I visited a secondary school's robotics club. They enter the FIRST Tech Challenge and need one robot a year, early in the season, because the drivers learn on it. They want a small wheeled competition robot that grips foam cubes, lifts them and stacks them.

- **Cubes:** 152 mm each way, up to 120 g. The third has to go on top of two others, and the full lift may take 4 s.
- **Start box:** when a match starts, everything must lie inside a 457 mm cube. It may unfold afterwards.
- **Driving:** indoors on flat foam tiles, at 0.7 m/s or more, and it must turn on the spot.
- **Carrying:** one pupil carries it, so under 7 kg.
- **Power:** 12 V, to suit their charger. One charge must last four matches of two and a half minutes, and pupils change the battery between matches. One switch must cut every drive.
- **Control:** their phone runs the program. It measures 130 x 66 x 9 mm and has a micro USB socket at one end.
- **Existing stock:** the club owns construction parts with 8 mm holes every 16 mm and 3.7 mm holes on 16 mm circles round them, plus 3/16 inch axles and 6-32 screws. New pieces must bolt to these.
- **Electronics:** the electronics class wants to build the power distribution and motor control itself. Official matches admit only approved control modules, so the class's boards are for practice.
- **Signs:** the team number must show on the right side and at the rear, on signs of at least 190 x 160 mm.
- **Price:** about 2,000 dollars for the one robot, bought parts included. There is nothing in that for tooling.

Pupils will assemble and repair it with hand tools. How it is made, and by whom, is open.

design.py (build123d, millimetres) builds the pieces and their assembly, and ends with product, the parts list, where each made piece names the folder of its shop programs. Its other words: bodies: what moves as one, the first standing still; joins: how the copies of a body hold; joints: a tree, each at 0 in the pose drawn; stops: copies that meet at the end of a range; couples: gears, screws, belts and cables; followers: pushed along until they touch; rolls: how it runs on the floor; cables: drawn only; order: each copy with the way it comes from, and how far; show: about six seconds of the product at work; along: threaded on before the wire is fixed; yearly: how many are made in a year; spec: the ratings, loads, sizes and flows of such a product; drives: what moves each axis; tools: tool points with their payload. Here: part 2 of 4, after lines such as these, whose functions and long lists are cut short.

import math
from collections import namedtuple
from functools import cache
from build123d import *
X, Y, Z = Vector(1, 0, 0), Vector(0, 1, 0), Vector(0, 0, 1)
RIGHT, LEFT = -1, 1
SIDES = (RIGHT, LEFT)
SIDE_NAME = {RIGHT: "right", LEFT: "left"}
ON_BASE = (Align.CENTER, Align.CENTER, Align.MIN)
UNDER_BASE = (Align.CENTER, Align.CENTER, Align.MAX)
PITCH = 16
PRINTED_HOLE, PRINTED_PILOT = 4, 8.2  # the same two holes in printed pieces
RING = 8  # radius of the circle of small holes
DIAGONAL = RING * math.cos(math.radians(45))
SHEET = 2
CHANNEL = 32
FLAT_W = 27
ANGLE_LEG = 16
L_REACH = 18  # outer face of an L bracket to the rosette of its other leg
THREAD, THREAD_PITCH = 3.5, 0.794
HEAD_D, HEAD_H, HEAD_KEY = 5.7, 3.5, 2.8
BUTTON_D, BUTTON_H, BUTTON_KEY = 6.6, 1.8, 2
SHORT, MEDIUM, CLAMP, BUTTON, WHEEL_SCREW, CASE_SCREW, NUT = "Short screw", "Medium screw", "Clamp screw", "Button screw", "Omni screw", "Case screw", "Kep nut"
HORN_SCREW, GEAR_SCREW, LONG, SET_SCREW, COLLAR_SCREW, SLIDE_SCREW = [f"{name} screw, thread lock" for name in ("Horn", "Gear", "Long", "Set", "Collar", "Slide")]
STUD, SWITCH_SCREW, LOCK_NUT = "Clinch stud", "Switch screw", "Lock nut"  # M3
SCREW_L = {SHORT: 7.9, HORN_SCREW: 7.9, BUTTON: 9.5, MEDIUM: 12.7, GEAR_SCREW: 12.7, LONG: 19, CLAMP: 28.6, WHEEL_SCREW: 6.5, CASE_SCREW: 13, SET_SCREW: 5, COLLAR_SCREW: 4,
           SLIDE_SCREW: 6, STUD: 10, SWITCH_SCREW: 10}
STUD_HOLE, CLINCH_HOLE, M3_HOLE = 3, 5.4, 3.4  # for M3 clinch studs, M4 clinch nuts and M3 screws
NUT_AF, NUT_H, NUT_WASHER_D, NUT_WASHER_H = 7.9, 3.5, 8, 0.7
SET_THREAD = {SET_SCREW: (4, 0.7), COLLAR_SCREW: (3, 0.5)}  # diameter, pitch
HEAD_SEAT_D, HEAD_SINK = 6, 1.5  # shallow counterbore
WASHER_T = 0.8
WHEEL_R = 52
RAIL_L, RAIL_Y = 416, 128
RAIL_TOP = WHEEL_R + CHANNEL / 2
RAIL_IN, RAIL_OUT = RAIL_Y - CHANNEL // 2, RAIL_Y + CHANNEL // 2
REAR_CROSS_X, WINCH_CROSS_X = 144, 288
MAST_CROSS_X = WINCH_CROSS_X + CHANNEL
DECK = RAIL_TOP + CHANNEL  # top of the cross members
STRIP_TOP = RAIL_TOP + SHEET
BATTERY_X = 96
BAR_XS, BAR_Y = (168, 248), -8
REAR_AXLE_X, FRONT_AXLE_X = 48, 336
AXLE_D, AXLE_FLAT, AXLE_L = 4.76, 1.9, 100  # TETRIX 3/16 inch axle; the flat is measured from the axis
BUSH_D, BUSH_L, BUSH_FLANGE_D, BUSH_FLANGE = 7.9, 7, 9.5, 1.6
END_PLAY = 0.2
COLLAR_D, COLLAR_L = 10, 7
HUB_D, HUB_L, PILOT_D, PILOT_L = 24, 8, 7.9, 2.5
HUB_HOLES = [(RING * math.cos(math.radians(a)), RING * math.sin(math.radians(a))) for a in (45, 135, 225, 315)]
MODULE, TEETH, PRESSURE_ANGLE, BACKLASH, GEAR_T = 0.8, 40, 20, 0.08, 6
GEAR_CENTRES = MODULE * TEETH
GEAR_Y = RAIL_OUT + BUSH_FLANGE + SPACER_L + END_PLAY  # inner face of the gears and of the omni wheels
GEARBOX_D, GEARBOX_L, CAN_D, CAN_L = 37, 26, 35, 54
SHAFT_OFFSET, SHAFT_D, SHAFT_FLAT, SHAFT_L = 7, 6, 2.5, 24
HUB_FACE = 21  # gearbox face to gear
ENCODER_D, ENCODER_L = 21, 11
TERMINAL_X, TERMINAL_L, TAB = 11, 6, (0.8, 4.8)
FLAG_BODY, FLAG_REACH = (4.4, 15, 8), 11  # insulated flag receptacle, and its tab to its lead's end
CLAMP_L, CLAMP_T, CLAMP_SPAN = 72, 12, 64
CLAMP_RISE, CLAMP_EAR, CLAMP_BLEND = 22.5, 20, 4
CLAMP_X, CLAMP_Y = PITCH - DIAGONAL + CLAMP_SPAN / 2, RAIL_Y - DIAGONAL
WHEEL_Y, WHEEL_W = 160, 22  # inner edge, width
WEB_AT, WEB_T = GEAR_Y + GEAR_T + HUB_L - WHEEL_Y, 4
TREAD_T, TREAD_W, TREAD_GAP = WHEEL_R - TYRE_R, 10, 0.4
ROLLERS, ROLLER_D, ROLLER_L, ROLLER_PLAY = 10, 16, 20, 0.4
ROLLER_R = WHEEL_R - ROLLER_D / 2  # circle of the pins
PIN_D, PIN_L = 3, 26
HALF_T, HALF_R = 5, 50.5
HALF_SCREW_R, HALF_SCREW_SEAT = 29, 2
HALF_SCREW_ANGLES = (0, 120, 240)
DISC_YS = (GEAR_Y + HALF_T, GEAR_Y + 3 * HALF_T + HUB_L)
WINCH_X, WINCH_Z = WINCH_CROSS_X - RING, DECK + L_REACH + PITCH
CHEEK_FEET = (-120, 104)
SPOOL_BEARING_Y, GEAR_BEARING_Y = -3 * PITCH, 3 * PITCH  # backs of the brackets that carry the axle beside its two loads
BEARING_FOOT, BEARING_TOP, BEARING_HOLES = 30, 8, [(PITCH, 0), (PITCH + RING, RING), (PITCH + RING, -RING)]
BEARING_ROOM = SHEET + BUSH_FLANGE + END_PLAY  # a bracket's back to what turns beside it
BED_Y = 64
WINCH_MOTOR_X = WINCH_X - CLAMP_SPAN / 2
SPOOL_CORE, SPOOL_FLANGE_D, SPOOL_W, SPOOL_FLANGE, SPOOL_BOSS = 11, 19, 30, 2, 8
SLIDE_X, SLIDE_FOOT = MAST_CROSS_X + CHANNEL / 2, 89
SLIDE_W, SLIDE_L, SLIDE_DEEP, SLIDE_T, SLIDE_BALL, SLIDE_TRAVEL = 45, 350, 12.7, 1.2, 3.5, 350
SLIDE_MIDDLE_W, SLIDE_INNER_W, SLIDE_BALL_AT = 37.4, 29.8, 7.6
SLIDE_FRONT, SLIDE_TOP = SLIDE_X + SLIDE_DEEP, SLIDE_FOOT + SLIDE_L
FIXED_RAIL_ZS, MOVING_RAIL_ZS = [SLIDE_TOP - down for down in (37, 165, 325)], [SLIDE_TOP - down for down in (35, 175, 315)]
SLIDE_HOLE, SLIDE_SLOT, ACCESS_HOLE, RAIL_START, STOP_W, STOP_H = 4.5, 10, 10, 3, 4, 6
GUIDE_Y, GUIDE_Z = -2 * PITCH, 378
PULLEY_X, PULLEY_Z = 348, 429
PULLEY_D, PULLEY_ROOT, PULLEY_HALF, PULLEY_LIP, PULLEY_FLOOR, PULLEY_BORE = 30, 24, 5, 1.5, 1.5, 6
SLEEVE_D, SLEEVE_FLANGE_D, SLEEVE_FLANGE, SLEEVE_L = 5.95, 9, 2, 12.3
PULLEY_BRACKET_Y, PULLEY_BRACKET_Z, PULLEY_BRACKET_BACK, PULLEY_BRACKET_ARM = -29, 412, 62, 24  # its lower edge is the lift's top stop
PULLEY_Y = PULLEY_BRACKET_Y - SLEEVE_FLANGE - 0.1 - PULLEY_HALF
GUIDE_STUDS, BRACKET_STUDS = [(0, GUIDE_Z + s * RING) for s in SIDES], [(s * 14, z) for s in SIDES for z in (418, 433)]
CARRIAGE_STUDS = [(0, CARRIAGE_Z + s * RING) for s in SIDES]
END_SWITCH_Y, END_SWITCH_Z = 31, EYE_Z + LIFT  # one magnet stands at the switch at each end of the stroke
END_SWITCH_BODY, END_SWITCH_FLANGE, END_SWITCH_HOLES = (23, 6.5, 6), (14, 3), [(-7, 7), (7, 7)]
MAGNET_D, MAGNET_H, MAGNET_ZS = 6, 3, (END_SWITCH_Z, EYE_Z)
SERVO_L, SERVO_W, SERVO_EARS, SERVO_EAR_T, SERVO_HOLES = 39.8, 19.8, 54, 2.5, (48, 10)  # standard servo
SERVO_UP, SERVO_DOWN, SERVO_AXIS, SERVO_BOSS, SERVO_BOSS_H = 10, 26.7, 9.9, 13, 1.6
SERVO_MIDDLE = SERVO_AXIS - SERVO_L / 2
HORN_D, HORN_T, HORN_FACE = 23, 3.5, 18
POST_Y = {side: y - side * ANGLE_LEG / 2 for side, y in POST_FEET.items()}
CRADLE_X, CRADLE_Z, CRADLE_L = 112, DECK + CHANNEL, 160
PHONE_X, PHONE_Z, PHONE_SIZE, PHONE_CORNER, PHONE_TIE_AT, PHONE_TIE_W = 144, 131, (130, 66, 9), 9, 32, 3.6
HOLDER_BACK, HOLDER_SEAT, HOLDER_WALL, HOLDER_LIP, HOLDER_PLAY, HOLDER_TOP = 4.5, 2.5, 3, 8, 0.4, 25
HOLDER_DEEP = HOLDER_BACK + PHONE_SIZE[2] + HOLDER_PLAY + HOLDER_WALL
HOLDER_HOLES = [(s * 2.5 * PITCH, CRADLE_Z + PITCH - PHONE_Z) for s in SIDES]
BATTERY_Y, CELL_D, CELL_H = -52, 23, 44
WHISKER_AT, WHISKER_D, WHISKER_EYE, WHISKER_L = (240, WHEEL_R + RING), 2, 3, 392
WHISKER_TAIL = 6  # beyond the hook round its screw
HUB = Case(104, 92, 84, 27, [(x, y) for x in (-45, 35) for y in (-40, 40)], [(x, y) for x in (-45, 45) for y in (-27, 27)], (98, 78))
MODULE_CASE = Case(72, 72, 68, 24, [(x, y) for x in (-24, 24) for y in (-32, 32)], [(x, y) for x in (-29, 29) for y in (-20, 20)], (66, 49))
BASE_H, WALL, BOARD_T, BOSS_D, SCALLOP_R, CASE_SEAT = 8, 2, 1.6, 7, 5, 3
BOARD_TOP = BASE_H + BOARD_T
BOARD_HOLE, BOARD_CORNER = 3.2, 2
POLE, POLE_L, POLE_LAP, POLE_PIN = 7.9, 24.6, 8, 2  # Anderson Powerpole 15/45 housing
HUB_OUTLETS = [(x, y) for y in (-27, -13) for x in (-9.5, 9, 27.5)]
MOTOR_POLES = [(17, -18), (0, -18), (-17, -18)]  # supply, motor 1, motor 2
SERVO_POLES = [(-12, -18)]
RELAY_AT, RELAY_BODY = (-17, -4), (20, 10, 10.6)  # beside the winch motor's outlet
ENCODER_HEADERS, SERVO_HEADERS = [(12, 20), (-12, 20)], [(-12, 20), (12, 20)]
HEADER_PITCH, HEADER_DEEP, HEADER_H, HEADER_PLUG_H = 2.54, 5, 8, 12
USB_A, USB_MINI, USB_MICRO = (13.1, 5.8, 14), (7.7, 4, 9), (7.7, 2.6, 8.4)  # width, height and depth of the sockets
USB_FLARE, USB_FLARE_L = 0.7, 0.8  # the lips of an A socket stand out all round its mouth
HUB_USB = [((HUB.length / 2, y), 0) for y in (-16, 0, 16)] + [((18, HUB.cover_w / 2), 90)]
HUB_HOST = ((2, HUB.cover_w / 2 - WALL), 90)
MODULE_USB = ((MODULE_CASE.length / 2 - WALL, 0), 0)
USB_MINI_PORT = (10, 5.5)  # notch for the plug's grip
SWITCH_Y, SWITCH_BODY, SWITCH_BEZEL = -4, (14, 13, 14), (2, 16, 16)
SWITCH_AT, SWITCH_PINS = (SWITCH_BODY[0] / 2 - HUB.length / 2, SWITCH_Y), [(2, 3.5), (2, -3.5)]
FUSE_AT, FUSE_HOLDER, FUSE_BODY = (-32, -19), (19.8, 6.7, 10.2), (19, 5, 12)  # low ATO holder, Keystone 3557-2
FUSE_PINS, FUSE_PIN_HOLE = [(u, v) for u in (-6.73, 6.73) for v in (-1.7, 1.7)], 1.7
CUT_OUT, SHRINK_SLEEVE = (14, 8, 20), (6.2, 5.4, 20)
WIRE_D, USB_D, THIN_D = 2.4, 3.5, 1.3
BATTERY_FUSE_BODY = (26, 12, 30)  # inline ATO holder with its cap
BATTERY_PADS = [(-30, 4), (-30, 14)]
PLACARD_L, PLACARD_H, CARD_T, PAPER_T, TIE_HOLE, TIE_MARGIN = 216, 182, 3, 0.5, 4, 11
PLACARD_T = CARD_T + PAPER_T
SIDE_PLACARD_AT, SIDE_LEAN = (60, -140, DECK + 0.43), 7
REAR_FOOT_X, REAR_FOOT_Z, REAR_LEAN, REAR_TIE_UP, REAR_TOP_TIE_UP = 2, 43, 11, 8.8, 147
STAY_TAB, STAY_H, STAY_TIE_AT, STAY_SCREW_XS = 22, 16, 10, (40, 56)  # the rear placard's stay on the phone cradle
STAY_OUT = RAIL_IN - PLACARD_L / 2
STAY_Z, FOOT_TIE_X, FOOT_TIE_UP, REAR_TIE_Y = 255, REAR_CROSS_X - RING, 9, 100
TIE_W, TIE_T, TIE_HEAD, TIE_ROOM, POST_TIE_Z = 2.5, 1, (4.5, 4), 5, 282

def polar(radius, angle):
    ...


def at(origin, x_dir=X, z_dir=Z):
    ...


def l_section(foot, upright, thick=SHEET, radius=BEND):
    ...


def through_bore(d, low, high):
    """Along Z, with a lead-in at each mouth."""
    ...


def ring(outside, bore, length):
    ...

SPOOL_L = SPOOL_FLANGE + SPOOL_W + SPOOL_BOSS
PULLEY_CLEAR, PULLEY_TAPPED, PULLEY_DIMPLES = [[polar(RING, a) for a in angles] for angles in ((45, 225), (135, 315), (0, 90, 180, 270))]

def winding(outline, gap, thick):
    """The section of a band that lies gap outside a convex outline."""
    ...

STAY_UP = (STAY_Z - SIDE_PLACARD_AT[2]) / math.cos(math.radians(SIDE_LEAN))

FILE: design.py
@cache
def make_phone_holder():
    """A pocket with a ledge, two end stops and a guard, open at the top. Its back lies on z = 0, the phone's middle on the Z axis."""
    length, floor = PHONE_SIZE[0] + 2 * HOLDER_PLAY, -PHONE_SIZE[1] / 2
    standing = (Align.CENTER, Align.MIN, Align.MIN)
    with BuildPart() as holder:
        with BuildSketch() as outline:
            with Locations((0, floor - HOLDER_WALL)):
                Rectangle(length + 2 * HOLDER_WALL, HOLDER_TOP - floor + HOLDER_WALL, align=standing[:2])
            fillet(outline.vertices().group_by(Axis.Y)[-1], HOLDER_WALL)
            fillet(outline.vertices().group_by(Axis.Y)[0], PHONE_CORNER + HOLDER_WALL)  # clears the left wheel's tread
            with Locations((0, floor / 3)):
                SlotOverall(length / 2, PHONE_SIZE[1] / 3, mode=Mode.SUBTRACT)  # lets the phone's heat out
        extrude(amount=HOLDER_DEEP)
        with BuildSketch(Plane.XY.offset(HOLDER_BACK)):
            with Locations((0, floor)):
                RectangleRounded(length, PHONE_SIZE[1] + PHONE_CORNER, PHONE_CORNER, align=standing[:2])
        extrude(amount=PHONE_SIZE[2] + HOLDER_PLAY, mode=Mode.SUBTRACT)
        with BuildSketch(Plane.XY.offset(HOLDER_BACK)):
            with Locations((0, floor + HOLDER_LIP)):
                RectangleRounded(length - 2 * HOLDER_LIP, PHONE_SIZE[1], HOLDER_LIP / 2, align=standing[:2])
        extrude(amount=HOLDER_DEEP, mode=Mode.SUBTRACT)
        with Locations((length / 2, 0, HOLDER_BACK + PHONE_SIZE[2] / 2)):
            Box(3 * HOLDER_WALL, USB_MICRO[0] + 5, USB_MICRO[1] + 5, mode=Mode.SUBTRACT)  # for the plug
        with Locations(*[(x, y, HOLDER_BACK) for x, y in HOLDER_HOLES]):
            CounterBoreHole(PRINTED_HOLE / 2, BUTTON_D / 2 + 0.5, HOLDER_BACK - HOLDER_SEAT)
    return holder.part


@cache
def make_whisker():
    """Wire along +Y, with a hook round the origin for its screw."""
    with BuildPart() as wire:
        with BuildLine():
            Line((WHISKER_EYE, WHISKER_L), (WHISKER_EYE, 0))
            CenterArc((0, 0), WHISKER_EYE, 0, -180)
            Line((-WHISKER_EYE, 0), (-WHISKER_EYE, WHISKER_TAIL))
        with BuildSketch(Plane((WHISKER_EYE, WHISKER_L, 0), z_dir=-Y)):
            Circle(WHISKER_D / 2)
        sweep()
    return wire.part


def tape(bore, size, length):
    """Tape folded round a wire or a plug joint that runs along Z."""
    with BuildPart() as flag:
        for z, share in ((-length / 2, 0.7), (-length / 4, 1), (length / 4, 0.9), (length / 2, 0.6)):
            with BuildSketch(Plane.XY.offset(z)):
                RectangleRounded(size[0] * share, size[1], size[1] / 3)
        loft(ruled=True)
        Cylinder(bore / 2, length, mode=Mode.SUBTRACT)
    return flag.part


@cache
def make_whisker_tip():
    return tape(WHISKER_D + 0.04, (8, 4), 26)


@cache
def make_servo_lead_joint():
    return tape(5, (15, 8), 40)


@cache
def make_servo_loop_tape():
    return tape(7.4, (15, 10), 26)


@cache
def make_lead_sleeve():
    return ring(*SHRINK_SLEEVE)


@cache
def make_usb_lead_tag():
    return tape(4, (20, 7), 26)


@cache
def make_mast_tape():
    """Round the mast's right rear edge."""
    with BuildPart() as patch:
        extrude(l_section(12, 18, 0.4, 0.1), amount=12, dir=Z)
    return patch.part


def cable_tie(outline, tail=0.0, heading=0.0, width=TIE_W):
    """Drawn shut round an outline in the XY plane that starts at the origin along +X. The head sits there; the tail leaves it along heading."""
    with BuildPart() as tie:
        extrude(winding(outline, 0.02, TIE_T), amount=width / 2, both=True)
        with Locations((0, -0.02, 0)):
            Box(TIE_HEAD[0], TIE_HEAD[1], width + 2.3, align=(Align.MIN, Align.MAX, Align.CENTER))
        if tail:
            with Locations(Location((TIE_HEAD[0] / 2, -TIE_HEAD[1] / 2 - 0.5, 0), (0, 0, heading))):
                Box(tail, TIE_T, width, align=(Align.MIN, Align.CENTER, Align.CENTER))
    return tie.part


def oblong(length, height):
    return [(0, 0), (length, 0), (length, height), (0, height)]


REAR_TIE_X = REAR_FOOT_X - PLACARD_T / math.cos(math.radians(REAR_LEAN)) + (WHEEL_R - TIE_W / 2 - REAR_FOOT_Z) * math.tan(math.radians(REAR_LEAN))
STAY_FRONT = SIDE_PLACARD_AT[1] - (STAY_UP + TIE_W) * math.sin(math.radians(SIDE_LEAN)) - PLACARD_T


@cache
def make_edge_tie():
    return cable_tie(oblong(PLACARD_T, TIE_MARGIN - TIE_T / 2), 9, 270)


@cache
def make_foot_tie():
    """Round the end of the cross member's flange and through the foot of the leaning placard."""
    foot = Pos(SIDE_PLACARD_AT[1] + RAIL_OUT, SIDE_PLACARD_AT[2] - DECK + SHEET) * Rot(0, 0, SIDE_LEAN)
    seat = FOOT_TIE_UP - math.sqrt(TIE_HOLE**2 - TIE_W**2) / 2  # pulled down into the round hole
    through = [tuple((foot * Pos(-depth, seat)).position)[:2] for depth in (0, PLACARD_T)]
    reach = CHANNEL / 2 - TIE_T / 2
    return cable_tie([(0, 0), (reach, 0), (reach, 2 * SHEET), *through], 14, 250)


@cache
def make_stay_tie():
    return cable_tie(oblong(ANGLE_LEG, POST_Y[RIGHT] - STAY_FRONT))


@cache
def make_rear_tie():
    """Through the foot of the rear placard and the last hole of the rail; its tail is laid along the card, inside the starting cube."""
    return cable_tie(oblong(RAIL_IN + SHEET - REAR_TIE_Y - TIE_T / 2, PITCH - RING - TIE_T / 2 - REAR_TIE_X), 14, 180)


@cache
def make_top_tie():
    """Through the rear placard's upper left corner and both legs of its stay."""
    return cable_tie(oblong(STAY_OUT + TIE_MARGIN - TIE_T / 2, PLACARD_T + STAY_TIE_AT - TIE_T / 2), 9, 270)


@cache
def make_lead_tie():
    """Round the end of the cross member's flange and the winch motor's leads."""
    return cable_tie(oblong(RING - TIE_T / 2, SHEET + WIRE_D + 0.3))


@cache
def make_battery_tie():
    edge, top = CELL_D - FLAT_W / 2, SHEET + CELL_H
    return cable_tie([(0, 0), (FLAT_W, 0), (FLAT_W + edge, SHEET), (FLAT_W + edge, top), (-edge, top), (-edge, SHEET)], width=4.8)


@cache
def make_phone_tie():
    """Round the cradle and the holder, and over the phone's top edge."""
    ledge, top, far = PHONE_Z - PHONE_SIZE[1] / 2 - CRADLE_Z, PHONE_Z + PHONE_SIZE[1] / 2 - CRADLE_Z, CHANNEL + HOLDER_DEEP
    return cable_tie([(0, 0), (CHANNEL, 0), (top, CHANNEL + HOLDER_BACK + PHONE_SIZE[2]), (ledge + HOLDER_LIP, far), (ledge - HOLDER_WALL, far), (ledge - HOLDER_WALL, CHANNEL)], width=PHONE_TIE_W)


@cache
def make_post_tie():
    return cable_tie(oblong(ANGLE_LEG + TIE_ROOM, ANGLE_LEG), 68, 345)


@cache
def make_shelf_tie():
    return cable_tie(oblong(PITCH - TIE_T / 2, SHEET), 42, 205)


@cache
def make_guide_tie():
    """Through the guide strip, and round the servo leads under its edge."""
    edge = FLAT_W / 2 - RING - TIE_T / 2
    return cable_tie([(0, 0), (edge + TIE_ROOM, 0), (edge + TIE_ROOM, 3 * THIN_D + 0.3), (edge + 1, 3 * THIN_D + 0.3), (0, SHEET)], 62, 285)


# ---------------------------------------------------------------- cases and boards

def case_base(case, holes=()):
    with BuildPart() as base:
        with BuildSketch():
            RectangleRounded(case.length, case.width, 4)
        extrude(amount=BASE_H)
        with BuildSketch(Plane.XY.offset(WALL)):
            RectangleRounded(case.length - 2 * WALL, case.cover_w - 2 * WALL, 2)
            with Locations(*case.fixings):
                Circle(SCALLOP_R + WALL, mode=Mode.SUBTRACT)
            with Locations(*case.screws):
                Circle(BOSS_D / 2 + 1, mode=Mode.SUBTRACT)
        extrude(amount=BASE_H, mode=Mode.SUBTRACT)
        with Locations(*[(x, y, BASE_H) for x, y in case.fixings]):
            CounterBoreHole(PRINTED_HOLE / 2, HEAD_SEAT_D / 2 + 0.2, HEAD_SINK)
        with Locations(*case.screws):
            Cylinder(BOARD_HOLE / 2, BASE_H, align=ON_BASE, mode=Mode.SUBTRACT)
            Cylinder(3, CASE_SEAT, align=ON_BASE, mode=Mode.SUBTRACT)
        for place in holes:  # sleeves that keep the bending of a lead from its solder
            with Locations(place):
                Cylinder(BOSS_D / 2, BASE_H - 1, align=ON_BASE)
                add(through_bore(WIRE_D + 0.3, 0, BASE_H - 1), mode=Mode.SUBTRACT)
    return base.part


def case_cover(case, windows, ports):
    """windows: (middle, size) in its top. ports: (mouth, heading, width, height), notches in its walls."""
    with BuildPart() as cover:
        with BuildSketch(Plane.XY.offset(BASE_H)):
            RectangleRounded(case.length, case.cover_w, 4)
        extrude(amount=case.top - BASE_H)
        fillet(cover.edges().group_by(Axis.Z)[-1], 2)
        with Locations(*case.fixings):
            Cylinder(SCALLOP_R, case.top, align=ON_BASE, mode=Mode.SUBTRACT)
        with BuildSketch():
            RectangleRounded(case.length - 2 * WALL, case.cover_w - 2 * WALL, 2)
            with Locations(*case.fixings):
                Circle(SCALLOP_R + WALL, mode=Mode.SUBTRACT)
        extrude(amount=case.top - WALL, mode=Mode.SUBTRACT)
        with Locations(*[(x, y, BOARD_TOP) for x, y in case.screws]):
            Cylinder(BOSS_D / 2, case.top - WALL - BOARD_TOP, align=ON_BASE)
            Cylinder(1.15, 9, align=ON_BASE, mode=Mode.SUBTRACT)
        for middle, size in windows:
            with Locations((*middle, case.top)):
                Box(size[0] + 0.8, size[1] + 0.8, WALL, align=UNDER_BASE, mode=Mode.SUBTRACT)
        for mouth, heading, width, height in ports:
            with Locations(Location(mouth, heading)):
                Box(2 * WALL + 1, width + 0.8, BOARD_TOP + height + 0.4, align=ON_BASE, mode=Mode.SUBTRACT)
    return cover.part


def bare_board(case, holes, small=()):
    with BuildPart() as board:
        with BuildSketch():
            RectangleRounded(*case.board, BOARD_CORNER)
            with Locations(*case.fixings):
                Circle(SCALLOP_R + WALL + 0.4, mode=Mode.SUBTRACT)
            with Locations(*case.screws):
                Circle(BOARD_HOLE / 2, mode=Mode.SUBTRACT)
            with Locations(*holes):
                Circle(POLE_PIN / 2 + 0.1, mode=Mode.SUBTRACT)
            for place in small:
                with Locations(place):
                    Circle(FUSE_PIN_HOLE / 2, mode=Mode.SUBTRACT)
        extrude(amount=BOARD_T)
    return board.part


def poles(pairs):
    """The red and the black housing of each pair."""
    return [(x + s * POLE / 2, y) for x, y in pairs for s in SIDES]


def header_size(pins):
    return (pins * HEADER_PITCH + 2, HEADER_DEEP)


PAIR = (2 * POLE, POLE)


@cache
def make_hub_base():
    return case_base(HUB, BATTERY_PADS)


@cache
def make_hub_cover():
    width, height, row = USB_A[0] + 2 * USB_FLARE, USB_A[1] + USB_FLARE, HUB_USB[2][0][1] - HUB_USB[0][0][1]
    ports = [(*HUB_USB[1], row + width, height), (*HUB_USB[3], width, height)]  # the three sockets in a row share one notch
    ports += [(*HUB_HOST, *USB_MINI_PORT), ((-HUB.length / 2, SWITCH_Y), 180, *SWITCH_BODY[1:])]
    return case_cover(HUB, [(place, PAIR) for place in HUB_OUTLETS] + [(FUSE_AT, FUSE_BODY)], ports)


@cache
def make_hub_board():
    return bare_board(HUB, poles(HUB_OUTLETS) + BATTERY_PADS + [(SWITCH_AT[0] + u, SWITCH_AT[1] + v) for u, v in SWITCH_PINS], [(FUSE_AT[0] + u, FUSE_AT[1] + v) for u, v in FUSE_PINS])


@cache
def make_controller_base():
    return case_base(MODULE_CASE)


@cache
def make_motor_controller_cover():
    row = (MOTOR_POLES[0][0] - MOTOR_POLES[2][0] + PAIR[0], PAIR[1])  # the three pairs share one window
    return case_cover(MODULE_CASE, [(MOTOR_POLES[1], row)] + [(p, header_size(4)) for p in ENCODER_HEADERS], [(*MODULE_USB, *USB_MINI_PORT)])


@cache
def make_motor_controller_board():
    return bare_board(MODULE_CASE, poles(MOTOR_POLES))


@cache
def make_servo_controller_cover():
    return case_cover(MODULE_CASE, [(p, PAIR) for p in SERVO_POLES] + [(p, header_size(3)) for p in SERVO_HEADERS], [(*MODULE_USB, *USB_MINI_PORT)])


@cache
def make_servo_controller_board():
    return bare_board(MODULE_CASE, poles(SERVO_POLES))


# ---------------------------------------------------------------- bought parts

def socket_screw(length):
    with BuildPart() as screw:
        Cylinder(HEAD_D / 2, HEAD_H, align=ON_BASE)
        chamfer(screw.edges().group_by(Axis.Z)[-1], 0.3)
        Cylinder(THREAD / 2, length, align=UNDER_BASE)
        with BuildSketch(Plane.XY.offset(HEAD_H)):
            RegularPolygon(HEAD_KEY / 2, 6, major_radius=False)
        extrude(amount=-2, mode=Mode.SUBTRACT)
    return screw.part


@cache
def make_short_screw():
    return socket_screw(SCREW_L[SHORT])


@cache
def make_medium_screw():
    return socket_screw(SCREW_L[MEDIUM])


@cache
def make_horn_screw():
    return socket_screw(SCREW_L[HORN_SCREW])


@cache
def make_gear_screw():
    return socket_screw(SCREW_L[GEAR_SCREW])


@cache
def make_long_screw():
    return socket_screw(SCREW_L[LONG])


@cache
def make_clamp_screw():
    return socket_screw(SCREW_L[CLAMP])


def domed_screw(head_d, head_h, d, length, key, point=0.0):
    with BuildPart() as screw:
        Cylinder(head_d / 2, head_h, align=ON_BASE)
        fillet(screw.edges().group_by(Axis.Z)[-1], 0.55 * head_h)
        Cylinder(d / 2, length, align=UNDER_BASE)
        if point:
            chamfer(screw.edges().group_by(Axis.Z)[0], point)
        with BuildSketch(Plane.XY.offset(head_h)):
            if point:
                Rectangle(key, key / 4)
                Rectangle(key / 4, key)
            else:
                RegularPolygon(key / 2, 6, major_radius=False)
        extrude(amount=-0.7 * head_h, mode=Mode.SUBTRACT)
    return screw.part


@cache
def make_button_screw():
    return domed_screw(BUTTON_D, BUTTON_H, THREAD, SCREW_L[BUTTON], BUTTON_KEY)


@cache
def make_omni_screw():
    return domed_screw(4.2, 1.8, 2.2, SCREW_L[WHEEL_SCREW], 2, point=0.8)


@cache
def make_case_screw():
    return domed_screw(5.5, 2.4, 2.9, SCREW_L[CASE_SCREW], 2.6, point=1.1)


@cache
def make_slide_screw():
    return domed_screw(8, 1.5, 4, SCREW_L[SLIDE_SCREW], 2.5)


@cache
def make_switch_screw():
    return domed_screw(5.7, 1.65, 3, SCREW_L[SWITCH_SCREW], 2)


@cache
def make_clinch_stud():
    with BuildPart() as stud:
        Cylinder(STUD_HOLE / 2, SCREW_L[STUD], align=ON_BASE)
        chamfer(stud.edges().group_by(Axis.Z)[-1], 0.35)
    return stud.part


@cache
def make_clinch_nut():
    with BuildPart() as nut:
        Cylinder(7.9 / 2, 2, align=ON_BASE)
        Cylinder(CLINCH_HOLE / 2, 0.9, align=UNDER_BASE)
        Hole(2)
    return nut.part


@cache
def make_lock_nut():
    with BuildPart() as nut:
        with BuildSketch():
            RegularPolygon(5.5 / 2, 6, major_radius=False)
        extrude(amount=2.4)
        Cylinder(2.5, 4, align=ON_BASE)
        Hole(1.5)
    return nut.part


def set_screw(kind):
    d = SET_THREAD[kind][0]
    with BuildPart() as screw:
        Cylinder(d / 2, SCREW_L[kind], align=UNDER_BASE)
        chamfer(screw.edges().group_by(Axis.Z)[0], d / 8)
        with BuildSketch():
            RegularPolygon(d / 4, 6, major_radius=False)
        extrude(amount=-d / 2, mode=Mode.SUBTRACT)
    return screw.part


@cache
def make_set_screw():
    return set_screw(SET_SCREW)


@cache
def make_collar_screw():
    return set_screw(COLLAR_SCREW)


@cache
def make_kep_nut():
    with BuildPart() as nut:
        Cylinder(NUT_WASHER_D / 2, NUT_WASHER_H, align=ON_BASE)  # captive toothed washer
        with BuildSketch(Plane.XY.offset(NUT_WASHER_H)):
            RegularPolygon(NUT_AF / 2, 6, major_radius=False)
        extrude(amount=NUT_H - NUT_WASHER_H)
        Cylinder(THREAD / 2, NUT_H, align=ON_BASE, mode=Mode.SUBTRACT)
    return nut.part


@cache
def make_washer():
    return ring(9, 4.3, WASHER_T)


@cache
def make_roller_pin():
    with BuildPart() as pin:
        Cylinder(PIN_D / 2, PIN_L, align=ON_BASE)
        chamfer(pin.edges().filter_by(GeomType.CIRCLE), 0.3)
    return pin.part


@cache
def make_gearmotor():
    """The gearbox's face on z = 0, the shaft on the Z axis, the middle of the can at -Y."""
    with BuildPart() as motor:
        with Locations((0, -SHAFT_OFFSET, 0)):
            Cylinder(GEARBOX_D / 2, GEARBOX_L, align=UNDER_BASE)
            Cylinder(CAN_D / 2, GEARBOX_L + CAN_L, align=UNDER_BASE)
        fillet(motor.edges().group_by(Axis.Z)[0], 2)
        chamfer(motor.edges().group_by(Axis.Z)[-1], 0.6)
        with Locations((0, -SHAFT_OFFSET, 0)):
            with PolarLocations(15, 3, 270):
                Cylinder(2, 1, align=UNDER_BASE, mode=Mode.SUBTRACT)  # the gearbox's sunk screws
        with Locations((0, -SHAFT_OFFSET, -GEARBOX_L - CAN_L)):
            Cylinder(6, 3, align=UNDER_BASE)  # rear bearing
            with Locations((-TERMINAL_X, 0), (TERMINAL_X, 0)):
                Box(*TAB, TERMINAL_L, align=UNDER_BASE)
        with Locations((0, -SHAFT_OFFSET, -GEARBOX_L - 4)):
            with PolarLocations(CAN_D / 2, 4, 45):
                Box(2, 5, 2, mode=Mode.SUBTRACT)  # vents
        Cylinder(SHAFT_D / 2 + 0.03, 12, align=UNDER_BASE, mode=Mode.SUBTRACT)
    return motor.part


@cache
def make_gearmotor_shaft():
    with BuildPart() as shaft:
        with Locations((0, 0, -11.9)):
            Cylinder(SHAFT_D / 2 - 0.01, SHAFT_L + 11.9, align=ON_BASE)
        chamfer(shaft.edges().group_by(Axis.Z)[-1], 0.5)
        with Locations((SHAFT_FLAT, 0, ENCODER_L)):
            Box(SHAFT_D, SHAFT_D, SHAFT_L, align=(Align.MIN, Align.CENTER, Align.MIN), mode=Mode.SUBTRACT)
    return shaft.part


@cache
def make_tab_receptacle():
    """Covers a motor's tab, which points to -Z from z = 0; the lead leaves toward -Y."""
    with BuildPart() as flag:
        with Locations((0, -FLAG_REACH, 0)):
            Box(*FLAG_BODY, align=(Align.CENTER, Align.MIN, Align.MAX))
        fillet(flag.edges().filter_by(Axis.Y), 1)
        Box(*TAB, TERMINAL_L, align=UNDER_BASE, mode=Mode.SUBTRACT)
        with Locations((0, -FLAG_REACH, -FLAG_BODY[2] / 2)):
            Cylinder(WIRE_D / 2 + 0.1, FLAG_REACH, rotation=(90, 0, 0), mode=Mode.SUBTRACT)
    return flag.part


@cache
def make_motor_cut_out():
    """A resettable fuse in the red core, in a sleeve round both cores, which run along Z."""
    with BuildPart() as sleeve:
        Box(*CUT_OUT)
        fillet(sleeve.edges().filter_by(Axis.Z), 3)
        Cylinder(WIRE_D + 0.2, CUT_OUT[2], mode=Mode.SUBTRACT)
    return sleeve.part


@cache
def make_end_switch():
    """It lies on z = 0 and senses toward +Z; its lead leaves along +X."""
    with BuildPart() as switch:
        Box(*END_SWITCH_BODY, align=ON_BASE)
        with Locations((0, -END_SWITCH_BODY[1] / 2)):
            Box(END_SWITCH_BODY[0], *END_SWITCH_FLANGE, align=(Align.CENTER, Align.MIN, Align.MIN))
        with Locations(*END_SWITCH_HOLES):
            Hole(M3_HOLE / 2)
    return switch.part


@cache
def make_magnet():
    with BuildPart() as magnet:
        Cylinder(MAGNET_D / 2, MAGNET_H, align=ON_BASE)
        chamfer(magnet.edges().filter_by(GeomType.CIRCLE), 0.2)
    return magnet.part


ENCODER_SOCKET = (0, -ENCODER_D / 2 - 4, ENCODER_L - 4)


@cache
def make_encoder():
    with BuildPart() as encoder:
        with BuildSketch():
            with Locations((0, -4)):
                SlotOverall(33, 9)
        extrude(amount=2)
        Cylinder(ENCODER_D / 2, ENCODER_L, align=ON_BASE)
        with Locations((-13, -4, 2), (13, -4, 2)):
            Cylinder(2.6, 2.5, align=ON_BASE)  # its two screws
        with Locations(ENCODER_SOCKET):
            Box(9, 6, 5, align=(Align.CENTER, Align.MIN, Align.CENTER))
        Cylinder(SHAFT_D / 2 + 0.2, ENCODER_L, align=ON_BASE, mode=Mode.SUBTRACT)
    return encoder.part


SERVO_LEAD = (SERVO_AXIS - SERVO_L, 0, 4 - SERVO_DOWN)


@cache
def make_servo_case():
    """The shaft on the Z axis, pointing up; the ears stand on z = 0."""
    with BuildPart() as case:
        with BuildSketch(Plane.XY.offset(-SERVO_DOWN)):
            with Locations((SERVO_MIDDLE, 0)):
                RectangleRounded(SERVO_L, SERVO_W, 1)
        extrude(amount=SERVO_UP + SERVO_DOWN)
        for z in (-2, 8 - SERVO_DOWN):  # seams between lid, middle and floor
            with BuildSketch(Plane.XY.offset(z)):
                with Locations((SERVO_MIDDLE, 0)):
                    Rectangle(SERVO_L + 1, SERVO_W + 1)
                    RectangleRounded(SERVO_L - 0.5, SERVO_W - 0.5, 1, mode=Mode.SUBTRACT)
            extrude(amount=0.3, mode=Mode.SUBTRACT)
        with BuildSketch():
            with Locations((SERVO_MIDDLE, 0)):
                RectangleRounded(SERVO_EARS, SERVO_W, 1.5)
                with GridLocations(*SERVO_HOLES, 2, 2):
                    Circle(2.2, mode=Mode.SUBTRACT)
        extrude(amount=SERVO_EAR_T)
        with Locations((0, 0, SERVO_UP)):
            Cylinder(SERVO_BOSS / 2, SERVO_BOSS_H, align=ON_BASE)
            with Locations((-8, 0)):
                Cylinder(5, SERVO_BOSS_H, align=ON_BASE)
        with Locations((0, 0, SERVO_UP + SERVO_BOSS_H)):
            Hole(3, 8)
        with BuildSketch(Plane.XY.offset(-SERVO_DOWN)):  # the four sunk screws of the floor
            with Locations((SERVO_MIDDLE, 0)):
                with GridLocations(SERVO_L - 5.5, SERVO_W - 5.5, 2, 2):
                    Circle(2)
                    Circle(1.6, mode=Mode.SUBTRACT)
                    Rectangle(2, 0.5)
                    Rectangle(0.5, 2)
        extrude(amount=0.8, mode=Mode.SUBTRACT)
        with Locations(SERVO_LEAD):
            Box(3, 6, 3)  # grommet of the lead
    return case.part


@cache
def make_servo_output():
    """Output shaft with its metal horn: the TETRIX hub face."""
    with BuildPart() as output:
        with Locations((0, 0, HORN_FACE)):
            Cylinder(2.95, HORN_FACE - SERVO_UP - SERVO_BOSS_H + 7.9, align=UNDER_BASE)
            Cylinder(5.5, HORN_FACE - SERVO_UP - SERVO_BOSS_H - 0.3, align=UNDER_BASE)
            Cylinder(HORN_D / 2, HORN_T, align=UNDER_BASE)
            Cylinder(PILOT_D / 2 - 0.1, SHEET, align=ON_BASE)  # head of the horn's screw
            with Locations(*HUB_HOLES):
                Cylinder(THREAD / 2, HORN_T, align=UNDER_BASE, mode=Mode.SUBTRACT)
    return output.part


def slide_rail(width, web, lip, turned, low, high):
    """A rolled rail along Z; its web lies at x = web, its edges reach x = lip."""
    depth, way = abs(lip - web), 1 if lip > web else -1
    with BuildPart() as rail:
        with BuildSketch(Plane.XY.offset(low)) as section:
            with Locations(((web + lip) / 2, 0)):
                RectangleRounded(depth, width, 2 * SLIDE_T if turned else SLIDE_T / 3)
                RectangleRounded(depth - 2 * SLIDE_T, width - 2 * SLIDE_T, SLIDE_T if turned else 0.1, mode=Mode.SUBTRACT)
                with Locations((way * depth / 2, 0)):
                    Rectangle(depth, width - 2 * SLIDE_T - 2 * turned, mode=Mode.SUBTRACT)
        extrude(amount=high - low)
    return rail.part

def slide_holes(heights, d, slots=()):
    with BuildSketch(Plane.YZ) as holes:
        with Locations(*[(0, z - SLIDE_FOOT) for z in heights]):
            Circle(d / 2)
        for z in slots:
            with Locations((0, z - SLIDE_FOOT)):
                SlotOverall(SLIDE_SLOT, d)
    return holes.sketch


OUTER_BALLS = (SLIDE_W + SLIDE_MIDDLE_W - 2 * SLIDE_T) / 4
INNER_BALLS = (SLIDE_MIDDLE_W + SLIDE_INNER_W - 2 * SLIDE_T) / 4
OUTER_STOP_Y, INNER_STOP_Y, STOP_Z = 14.5, 8, RAIL_START + STOP_H + SLIDE_TRAVEL / 2


def rail_stops(back, front, y, z):
    """A pair of lugs on a rail's web: each rail runs half the travel, then meets those of the next."""
    with BuildPart() as lugs:
        with Locations(*[(back, s * y, z) for s in SIDES]):
            Box(front - back, STOP_W, STOP_H, align=(Align.MIN, Align.CENTER, Align.MIN))
    return lugs.part


@cache
def make_slide_fixed_rail():
    with BuildPart() as rail:
        add(slide_rail(SLIDE_W, 0, SLIDE_DEEP - 1.8, 1.5, 0, SLIDE_L))
        with Locations(*[(SLIDE_BALL_AT, s * OUTER_BALLS, 0) for s in SIDES]):
            Cylinder(SLIDE_BALL / 2 + 0.05, SLIDE_L, align=ON_BASE, mode=Mode.SUBTRACT)  # ball tracks
        with Locations(*[(4.4, s * (SLIDE_W / 2 + 2.6), 0) for s in SIDES]):
            Cylinder(3, SLIDE_L, align=ON_BASE, mode=Mode.SUBTRACT)  # rolled beads
        Box(SLIDE_DEEP - 3, SLIDE_INNER_W, RAIL_START, align=(Align.MIN, Align.CENTER, Align.MIN))  # bottom stop
        add(rail_stops(SLIDE_T, 3.2, OUTER_STOP_Y, STOP_Z))
        extrude(slide_holes(FIXED_RAIL_ZS, SLIDE_HOLE, [z - PITCH for z in FIXED_RAIL_ZS[:2]]), amount=SLIDE_T, mode=Mode.SUBTRACT)
    return rail.part


@cache
def make_slide_middle_rail():
    with BuildPart() as rail:
        add(slide_rail(SLIDE_MIDDLE_W, 3.4, SLIDE_DEEP - 1.4, 1.5, RAIL_START, SLIDE_L - 1))
        add(rail_stops(1.4, 3.4, OUTER_STOP_Y, RAIL_START))
        add(rail_stops(3.4 + SLIDE_T, 10, INNER_STOP_Y, STOP_Z))
        extrude(slide_holes(FIXED_RAIL_ZS, ACCESS_HOLE), amount=SLIDE_DEEP / 2, mode=Mode.SUBTRACT)
        for y, z in ((OUTER_BALLS, 0.04 * SLIDE_L), (INNER_BALLS, 0.52 * SLIDE_L)):
            with Locations(*[(SLIDE_BALL_AT, s * y, z) for s in SIDES]):
                Cylinder(SLIDE_BALL / 2, 0.44 * SLIDE_L, align=ON_BASE)
    return rail.part


@cache
def make_slide_moving_rail():
    with BuildPart() as rail:
        add(slide_rail(SLIDE_INNER_W, SLIDE_DEEP, 5.2, 0, RAIL_START, SLIDE_L))
        add(rail_stops(5.2, SLIDE_DEEP - SLIDE_T, INNER_STOP_Y, RAIL_START))
        with Locations(*[(SLIDE_BALL_AT, s * INNER_BALLS, 0) for s in SIDES]):
            Cylinder(SLIDE_BALL / 2 + 0.05, SLIDE_L, align=ON_BASE, mode=Mode.SUBTRACT)
        extrude(slide_holes(MOVING_RAIL_ZS, SLIDE_HOLE), amount=SLIDE_DEEP, mode=Mode.SUBTRACT)
    return rail.part


@cache
def make_battery():
    """Two rows of five upright sub-C cells in a shrunk sleeve, along Y."""
    with BuildPart() as pack:
        with BuildSketch():
            with GridLocations(CELL_D, CELL_D, 2, 5):
                Circle(CELL_D / 2)
            RectangleRounded(2 * CELL_D - 3, 5 * CELL_D - 3, CELL_D / 2)
        extrude(amount=CELL_H)
    return pack.part


@cache
def make_battery_fuse():
    """Its lead runs along Z; the fuse and its cap stand out toward +X."""
    with BuildPart() as holder:
        with Locations((-BATTERY_FUSE_BODY[1] / 2, 0, 0)):
            Box(*BATTERY_FUSE_BODY, align=(Align.MIN, Align.CENTER, Align.MIN))
        fillet(holder.edges().filter_by(Axis.X), 3)
        Cylinder(WIRE_D / 2 + 0.1, BATTERY_FUSE_BODY[2], align=ON_BASE, mode=Mode.SUBTRACT)
    return holder.part


@cache
def make_battery_plug():
    """The mated keyed plugs of the battery lead, along Z."""
    with BuildPart() as plug:
        Box(13, 8, 24, align=ON_BASE)
        Box(15, 10, 20, align=UNDER_BASE)
        with Locations((0, 5, 0)):
            Box(5, 3, 14)  # latch
        with Locations((-3, 0), (3, 0)):
            Cylinder(1.8, 50, mode=Mode.SUBTRACT)
    return plug.part


def usb_mouth(socket):
    """The room of a plug's tongue, from a mouth at x = 0 toward -X."""
    with BuildPart() as room:
        Box(socket[2] - 3, socket[0] - 0.8, socket[1] - 0.8, align=(Align.MAX, Align.CENTER, Align.CENTER))
    return room.part


@cache
def make_phone():
    with BuildPart() as phone:
        with BuildSketch():
            RectangleRounded(*PHONE_SIZE[:2], PHONE_CORNER)
        extrude(amount=PHONE_SIZE[2] / 2, both=True)
        fillet(phone.edges().filter_by(Axis.Z, reverse=True), 1.5)
        with Locations((PHONE_SIZE[0] / 2, 0, 0)):
            add(usb_mouth(USB_MICRO), mode=Mode.SUBTRACT)
    return phone.part


def usb_socket(size, flare=0.0):
    with BuildPart() as socket:
        Box(size[2], size[0], size[1], align=(Align.MAX, Align.CENTER, Align.CENTER))
        Box(USB_FLARE_L, size[0] + 2 * flare, size[1] + 2 * flare, align=(Align.MAX, Align.CENTER, Align.CENTER))
        add(usb_mouth(size), mode=Mode.SUBTRACT)
    return socket.part


def usb_plug(size, grip):
    with BuildPart() as plug:
        Box(grip, size[0] + 2, size[1] + 2.5, align=(Align.MIN, Align.CENTER, Align.CENTER))
        fillet(plug.edges().filter_by(Axis.X), 1.5)
        with Locations(Location((grip, 0, 0), (0, 90, 0))):
            Cylinder(2.8, USB_RELIEF, align=ON_BASE)
        add(usb_mouth(size))
    return plug.part


USB_A_GRIP, USB_MINI_GRIP, USB_RELIEF = 18, 14, 6
ELBOW_L, ELBOW_DEEP, ELBOW_H = 10, 7, 14  # right-angle plug


@cache
def make_usb_a_socket():
    return usb_socket(USB_A, USB_FLARE)


@cache
def make_usb_mini_socket():
    return usb_socket(USB_MINI)


@cache
def make_usb_a_plug():
    return usb_plug(USB_A, USB_A_GRIP)


@cache
def make_usb_mini_plug():
    return usb_plug(USB_MINI, USB_MINI_GRIP)


@cache
def make_usb_angled_plug():
    """Mini B plug whose lead leaves upward."""
    with BuildPart() as plug:
        Box(ELBOW_L, USB_MINI[0] + 2, USB_MINI[1] + 2.5, align=(Align.MIN, Align.CENTER, Align.CENTER))
        with Locations((ELBOW_L - ELBOW_DEEP / 2, 0, 0)):
            Box(ELBOW_DEEP, USB_MINI[0] + 2, ELBOW_H, align=ON_BASE)
            Cylinder(2.8, ELBOW_H + USB_RELIEF, align=ON_BASE)
        add(usb_mouth(USB_MINI))
    return plug.part


@cache
def make_usb_micro_plug():
    return usb_plug(USB_MICRO, USB_MINI_GRIP)


def pin_grooves(height):
    """The half holes in which a roll pin locks two Powerpole housings together."""
    with BuildPart() as grooves:
        with Locations(*[(s * (POLE / 2 + 0.5), 0, height) for s in SIDES]):
            Cylinder(1.3, POLE, rotation=(90, 0, 0))
    return grooves.part


@cache
def make_pole_socket():
    """Powerpole housing on a board contact, standing on z = 0."""
    with BuildPart() as socket:
        Box(POLE, POLE, POLE_L, align=ON_BASE)
        chamfer(socket.edges().filter_by(Axis.Z), 0.5)
        add(pin_grooves(POLE_L - POLE_LAP - 2), mode=Mode.SUBTRACT)
        Cylinder(POLE_PIN / 2, 3, align=UNDER_BASE)
        with Locations((0, 0, POLE_L)):
            Box(POLE - 2, POLE - 2, POLE_LAP, align=UNDER_BASE, mode=Mode.SUBTRACT)
    return socket.part


@cache
def make_pole_plug():
    """Powerpole housing on a lead; z = 0 lies on the socket's top."""
    with BuildPart() as plug:
        Box(POLE, POLE, POLE_L - POLE_LAP, align=ON_BASE)
        chamfer(plug.edges().filter_by(Axis.Z), 0.5)
        add(pin_grooves(2), mode=Mode.SUBTRACT)
        Box(POLE - 2, POLE - 2, POLE_LAP, align=UNDER_BASE)
        with Locations((0, 0, POLE_L - POLE_LAP)):
            Box(4.5, 4.5, 4, align=UNDER_BASE, mode=Mode.SUBTRACT)
    return plug.part


def header(pins):
    length, deep = header_size(pins)
    with BuildPart() as shroud:
        Box(length, deep, HEADER_H, align=ON_BASE)
        with Locations((0, 0, HEADER_H)):
            Box(length - 1.6, deep - 1.6, HEADER_H - 2, align=UNDER_BASE, mode=Mode.SUBTRACT)
            with Locations((0, deep / 2, 0)):
                Box(2, 2, HEADER_H - 2, align=UNDER_BASE, mode=Mode.SUBTRACT)  # keyway
    return shroud.part


def header_plug(pins):
    length, deep = header_size(pins)
    with BuildPart() as plug:
        with Locations((0, 0, 2)):
            Box(length - 1.6, deep - 1.6, HEADER_H - 2 + HEADER_PLUG_H, align=ON_BASE)
            with Locations((0, deep / 2 - 0.8, 0)):
                Box(1.8, 1.4, HEADER_H - 2, align=ON_BASE)  # key
    return plug.part


@cache
def make_encoder_header():
    return header(4)


@cache
def make_encoder_plug():
    return header_plug(4)


@cache
def make_servo_header():
    return header(3)


@cache
def make_servo_plug():
    return header_plug(3)


@cache
def make_main_switch():
    """Rocker switch that stands on the board; its bezel lies at +X of the case's wall."""
    with BuildPart() as switch:
        Box(*SWITCH_BODY, align=(Align.MAX, Align.CENTER, Align.MIN))
        with Locations((0.1, 0, SWITCH_BODY[2] / 2)):
            Box(0.2, *SWITCH_BODY[1:])
            Box(*SWITCH_BEZEL, align=(Align.MIN, Align.CENTER, Align.CENTER))
            with Locations(Location((SWITCH_BEZEL[0], 0, 0), (0, 12, 0))):
                Box(3, 9, 11)
    return switch.part


@cache
def make_fuse_holder():
    with BuildPart() as holder:
        Box(*FUSE_HOLDER, align=ON_BASE)
        with Locations(*[(s * 4.6, 0, FUSE_HOLDER[2]) for s in SIDES]):
            Box(5.2, 0.7, 6.5, align=UNDER_BASE, mode=Mode.SUBTRACT)
        with Locations(*FUSE_PINS):
            Box(1.3, 0.5, 2.8, align=UNDER_BASE)
    return holder.part


@cache
def make_fuse():
    """ATO blade fuse."""
    with BuildPart() as fuse:
        Box(*FUSE_BODY, align=ON_BASE)
        chamfer(fuse.edges().group_by(Axis.Z)[-1], 0.6)
        with Locations(*[(s * 4.6, 0) for s in SIDES]):
            Box(5.2, 0.7, 6.5, align=UNDER_BASE)
    return fuse.part


@cache
def make_winch_relay():
    """Its rest contact shorts the winch motor's leads while power is off."""
    with BuildPart() as relay:
        Box(*RELAY_BODY, align=ON_BASE)
        chamfer(relay.edges().group_by(Axis.Z)[-1], 0.5)
    return relay.part


# ---------------------------------------------------------------- where everything goes

FLIP = Rot(180, 0, 0)
Fixing = namedtuple("Fixing", "joint kind head way grip along")
FIXINGS = []


def fix(joint, kind, heads, way, grip=None, along=None):
    """Screws whose heads bear at the given points and whose shanks point along way; with a grip, each has a nut."""
    along = along or Plane(origin=(0, 0, 0), z_dir=way).x_dir
    FIXINGS.extend(Fixing(joint, kind, Vector(head), Vector(way), grip, along) for head in heads)


def point(frame, x=0.0, y=0.0, z=0.0):
    return (frame * Pos(x, y, z)).position


def axis(frame, way=Z):
    return point(frame, *way) - frame.position


def fix_in(joint, kind, frame, holes, height, down, grip=None):
    """The same, for holes in the XY plane of a frame."""
    fix(joint, kind, [point(frame, x, y, height) for x, y in holes], axis(frame) * (-1 if down else 1), grip)


def fix_on_flat(joint, frame, height, flat=AXLE_FLAT, kind=SET_SCREW):
    """A set screw whose tip bears on the flat of a shaft."""
    fix(joint, kind, [point(frame, flat + SCREW_L[kind], 0, height)], -axis(frame, X))


def screws(kind):
    return [at(f.head, f.along, -f.way) for f in FIXINGS if f.kind == kind]


def nut_of(fixing):
    return fixing.grip and (LOCK_NUT if fixing.kind in (STUD, SWITCH_SCREW) else NUT)


def nuts(kind):
    return [at(f.head + f.way * f.grip, f.along, f.way) for f in FIXINGS if nut_of(f) == kind]


# Chassis
RAILS = [at((RAIL_L / 2, s * RAIL_Y, RAIL_TOP), X, -Z) for s in SIDES]
CROSS_OPENS = {REAR_CROSS_X: 1, WINCH_CROSS_X: -1, MAST_CROSS_X: 1}
CROSS_MEMBERS = [at((x - way * CHANNEL / 2, 0, RAIL_TOP + CHANNEL / 2), Y, X * way) for x, way in CROSS_OPENS.items()]
fix("rear cross member", SHORT, [(REAR_CROSS_X, s * RAIL_Y + k * RING, STRIP_TOP) for s in SIDES for k in SIDES], -Z, 2 * SHEET, X)
for joint, x in (("winch cross member", WINCH_CROSS_X), ("mast cross member", MAST_CROSS_X), ("battery strip", BATTERY_X)):
    fix(joint, SHORT, [(x + k * RING, s * RAIL_Y, STRIP_TOP) for s in SIDES for k in SIDES], -Z, 2 * SHEET, X)
fix("cross member backs", SHORT, [(WINCH_CROSS_X + CHANNEL / 2 + SHEET, s * 4.5 * PITCH, RAIL_TOP + CHANNEL / 2) for s in SIDES], -X, 2 * SHEET, Y)
BATTERY_STRIP = at((BATTERY_X, -RAIL_Y, RAIL_TOP), Y)
NARROW_BARS = [at((x, BAR_Y, RAIL_TOP), Y) for x in BAR_XS]
fix("narrow bars", SHORT, [(x, s * RAIL_Y, STRIP_TOP) for x in BAR_XS for s in SIDES], -Z, 2 * SHEET, X)


# Geared drives: with both gears on, each motor is turned in its clamp until its offset shaft brings the teeth onto a 0.15 mm feeler; then the pinch screw is drawn
Drive = namedtuple("Drive", "clamp motor shaft axle")


def drive(name, clamp_at, face_y, outward, axle_at, hand, sheets=(1, 1)):
    """sheets: how many lie under the clamp at its rear and at its front screw."""
    middle, axle_at = Vector(clamp_at[0], 0, clamp_at[2] + CLAMP_RISE), Vector(axle_at)
    reach = axle_at - middle
    turn = math.degrees(math.acos((SHAFT_OFFSET ** 2 + reach.length ** 2 - GEAR_CENTRES ** 2) / (2 * SHAFT_OFFSET * reach.length)))
    offset_way = reach.normalized().rotate(Axis.Y, hand * turn)
    shaft_at = middle + offset_way * SHAFT_OFFSET
    mesh = (shaft_at - axle_at).normalized()
    shaft = at(shaft_at + Y * face_y, -mesh, outward) * Rot(0, 0, 180 + 180 / TEETH)
    for s, joint, under in zip(SIDES, ("pinch", "clamp"), sheets):
        fix(f"{name} {joint}", CLAMP, [Vector(clamp_at) + (s * CLAMP_SPAN / 2, 0, CLAMP_EAR)], -Z, CLAMP_EAR + under * SHEET, X)
    fix_on_flat(f"{name} motor hub", shaft, HUB_FACE - HUB_L / 2, SHAFT_FLAT)
    fix_in(f"{name} motor gear", GEAR_SCREW, shaft, HUB_HOLES[::2], HUB_FACE + GEAR_T, True)
    return Drive(at(clamp_at, X, -Y), at(shaft_at + Y * face_y, offset_way.cross(outward), outward), shaft, at(axle_at, mesh, outward))


DRIVES = {SIDE_NAME[s]: drive(SIDE_NAME[s], (CLAMP_X, s * CLAMP_Y, RAIL_TOP), s * RAIL_Y, Y * s, (REAR_AXLE_X, 0, WHEEL_R), -1) for s in SIDES}
WINCH_FACE_Y = GEAR_BEARING_Y - BEARING_ROOM - HUB_L + HUB_FACE
DRIVES["winch"] = drive("winch", (WINCH_MOTOR_X, BED_Y, DECK + SHEET), WINCH_FACE_Y, -Y, (WINCH_X, 0, WINCH_Z), -1, sheets=(1, 2))
TAB_RECEPTACLES = {name: [d.motor * Pos(s * TERMINAL_X, -SHAFT_OFFSET, -GEARBOX_L - CAN_L) for s in SIDES] for name, d in DRIVES.items()}

# Wheels: each axle's frame has its Z pointing outward from the robot's middle
REAR_AXLES = [DRIVES[SIDE_NAME[s]].axle for s in SIDES]
FRONT_AXLES = [at((FRONT_AXLE_X, 0, WHEEL_R), X, Y * s) * Rot(0, 0, -5) for s in SIDES]
INNER_COLLAR_Y = RAIL_IN - BUSH_FLANGE - END_PLAY - COLLAR_L
WHEEL_HUB_Y = WHEEL_Y + WEB_AT + WEB_T
OMNI_FACE_Y = DISC_YS[1] + HALF_T
OUTER_COLLAR_Y = OMNI_FACE_Y + BUSH_FLANGE
DISCS = [[frame * Pos(0, 0, y) * Rot(0, 0, turn) for y, turn in zip(DISC_YS, (90, 0))] for frame in FRONT_AXLES]
OMNI_HALVES = [disc * turn for pair in DISCS for disc in pair for turn in (Rot(0, 180, 0), Rot(0, 0, 0))]
ROLLER_PLACES = [disc * Rot(0, 0, 360 * k / ROLLERS) * Pos(ROLLER_R, 0, 0) * Rot(90, 0, 0) for pair in DISCS for disc in pair for k in range(ROLLERS)]
TREADS = [frame * Pos(0, 0, WHEEL_Y + WHEEL_W / 2 + z) * Rot(0, 0, 165) for frame in REAR_AXLES for z in (-TREAD_GAP / 2 - TREAD_W, TREAD_GAP / 2)]
for s, rear, front in zip(SIDES, REAR_AXLES, FRONT_AXLES):
    name = SIDE_NAME[s]
    fix_on_flat(f"{name} rear collar", rear, INNER_COLLAR_Y + COLLAR_L / 2, kind=COLLAR_SCREW)
    fix_in(f"{name} axle gear", GEAR_SCREW, rear, HUB_HOLES[::2], GEAR_Y, False)
    fix_on_flat(f"{name} axle hub", rear, GEAR_Y + GEAR_T + HUB_L / 2)
    fix_in(f"{name} wheel", LONG, rear, HUB_HOLES[1::2], WHEEL_HUB_Y + HUB_L, True)
    fix_on_flat(f"{name} wheel hub", rear, WHEEL_HUB_Y + HUB_L / 2)
    fix_on_flat(f"{name} front collar", front, INNER_COLLAR_Y + COLLAR_L / 2, kind=COLLAR_SCREW)
    fix_in(f"{name} inner disc", LONG, front, HUB_HOLES[::2], GEAR_Y, False)
    fix_on_flat(f"{name} omni hub", front, DISC_YS[0] + HALF_T + HUB_L / 2)
    fix_in(f"{name} outer disc", LONG, front, HUB_HOLES[1::2], OMNI_FACE_Y, True)
    fix_on_flat(f"{name} outer collar", front, OUTER_COLLAR_Y + COLLAR_L / 2, kind=COLLAR_SCREW)
for k, half in enumerate(OMNI_HALVES, 1):
    fix_in(f"omni half {k}", WHEEL_SCREW, half, [polar(HALF_SCREW_R, a) for a in HALF_SCREW_ANGLES], HALF_SCREW_SEAT, True)

# Winch: its frame has Z toward the robot's right
WINCH = DRIVES["winch"].axle * Rot(0, 0, -90)
WINCH_BED = at((REAR_CROSS_X, BED_Y, DECK))
fix("winch bed", SHORT, [(REAR_CROSS_X + RING, BED_Y, DECK + SHEET)], -Z, 2 * SHEET, X)
CHEEKS = [at((WINCH_X, y + L_REACH, DECK), -Y) for y in CHEEK_FEET]
fix("winch cheeks", SHORT, [(WINCH_X + u, y + v, DECK + SHEET) for y in CHEEK_FEET for u, v in ((RING, 0), (0, -RING))], -Z, 2 * SHEET, Y)
WINCH_BUSHINGS = [WINCH * Pos(0, 0, -CHEEK_FEET[0] - L_REACH + SHEET), WINCH * Pos(0, 0, -CHEEK_FEET[1] - L_REACH) * FLIP]
WINCH_COLLARS = [bush * Pos(0, 0, BUSH_FLANGE + END_PLAY / 2) for bush in WINCH_BUSHINGS]
BEARING_FEET = [(SPOOL_BEARING_Y, RIGHT), (SPOOL_BEARING_Y, LEFT), (GEAR_BEARING_Y, RIGHT)]  # two stand back to back at the spool
WINCH_BEARINGS = [at((WINCH_X, y, DECK), Y * s) for y, s in BEARING_FEET]
fix("winch bearings", SHORT, [(WINCH_X + v, y + s * u, DECK + SHEET) for y, s in BEARING_FEET for u, v in BEARING_HOLES[:2]], -Z, 2 * SHEET, Y)
WINCH_BUSHINGS += [WINCH * Pos(0, 0, -SPOOL_BEARING_Y - SHEET) * FLIP, WINCH * Pos(0, 0, SHEET - GEAR_BEARING_Y)]
WINCH_GEAR = WINCH * Pos(0, 0, HUB_FACE - WINCH_FACE_Y)
SPOOL = WINCH * Pos(0, 0, -SPOOL_BEARING_Y - BEARING_ROOM) * FLIP
fix_in("winch gear", GEAR_SCREW, WINCH_GEAR, HUB_HOLES[::2], GEAR_T, True)
fix_on_flat("winch set screws", WINCH_GEAR, -HUB_L / 2)
fix_on_flat("winch set screws", SPOOL, SPOOL_L - SPOOL_BOSS / 2)
for collar in WINCH_COLLARS:
    fix_on_flat("winch set screws", collar, COLLAR_L / 2, kind=COLLAR_SCREW)

# Mast
UPRIGHT = at((SLIDE_X, 0, 0), Z, -X)
MAST_FEET = [at((MAST_CROSS_X, s * CHANNEL, DECK)) for s in SIDES]
fix("mast feet", SHORT, [(MAST_CROSS_X + k * RING, s * CHANNEL, DECK + SHEET) for s in SIDES for k in SIDES], -Z, 2 * SHEET, Y)
for s in SIDES:
    fix(f"upright {SIDE_NAME[s]}", SHORT, [(MAST_CROSS_X, s * (CHANNEL / 2 + SHEET), DECK + PITCH + k * RING) for k in SIDES], Y * -s, 2 * SHEET, X)
SLIDE = Pos(SLIDE_X, 0, SLIDE_FOOT)
UPRIGHT_BACK = SLIDE_X - SHEET
CARRIAGE_PLATE = at((SLIDE_FRONT, 0, 0), Y, X)
CLINCH_NUTS = [UPRIGHT * Pos(z, 0, SHEET) for z in FIXED_RAIL_ZS] + [CARRIAGE_PLATE * Pos(0, z, SHEET) for z in MOVING_RAIL_ZS]
fix("slide", SLIDE_SCREW, [(SLIDE_X + SLIDE_T, 0, z) for z in FIXED_RAIL_ZS], -X)
fix("carriage plate", SLIDE_SCREW, [(SLIDE_FRONT - SLIDE_T, 0, z) for z in MOVING_RAIL_ZS], X)
for joint, x, way, studs in (("guide strip", SLIDE_X, -X, GUIDE_STUDS), ("pulley bracket", SLIDE_X, -X, BRACKET_STUDS), ("carriage", SLIDE_FRONT, X, CARRIAGE_STUDS)):
    fix(joint, STUD, [(x, y, z) for y, z in studs], way, 2 * SHEET, Y)
GUIDE_STRIP = at((UPRIGHT_BACK - SHEET, GUIDE_Y, GUIDE_Z), Y, X)
CORD_GUIDE = at((UPRIGHT_BACK - SHEET, GUIDE_Y, GUIDE_Z), Y, -X)
fix("cord guide", SHORT, [(UPRIGHT_BACK - 2 * SHEET, GUIDE_Y - DIAGONAL, GUIDE_Z + k * DIAGONAL) for k in SIDES], X, 2 * SHEET, Y)
END_SWITCH = at((SLIDE_X, END_SWITCH_Y, END_SWITCH_Z), -Z, X)
fix_in("end switch", SWITCH_SCREW, END_SWITCH, END_SWITCH_HOLES, END_SWITCH_FLANGE[1], True, END_SWITCH_FLANGE[1] + SHEET)
MAGNETS = [CARRIAGE_PLATE * Pos(END_SWITCH_Y, z, SHEET - MAGNET_H) for z in MAGNET_ZS]
PULLEY_BRACKET = Pos(UPRIGHT_BACK - SHEET, PULLEY_BRACKET_Y, PULLEY_BRACKET_Z)
PULLEY_SLEEVE = at((PULLEY_X, PULLEY_BRACKET_Y - SLEEVE_FLANGE, PULLEY_Z), X, Y)
PULLEY = at((PULLEY_X, PULLEY_Y, PULLEY_Z), X, -Y) * Rot(0, 0, 25)
fix("pulley axle", LONG, [(PULLEY_X, PULLEY_BRACKET_Y + SHEET, PULLEY_Z)], -Y, SHEET + SLEEVE_L, X)
fix_in("pulley", HORN_SCREW, PULLEY, PULLEY_CLEAR, PULLEY_HALF - HEAD_SINK, True)
MAST_TAPE = Pos(UPRIGHT_BACK - 0.4, -SLIDE_W / 2 - 0.4, PULLEY_BRACKET_Z - 13)
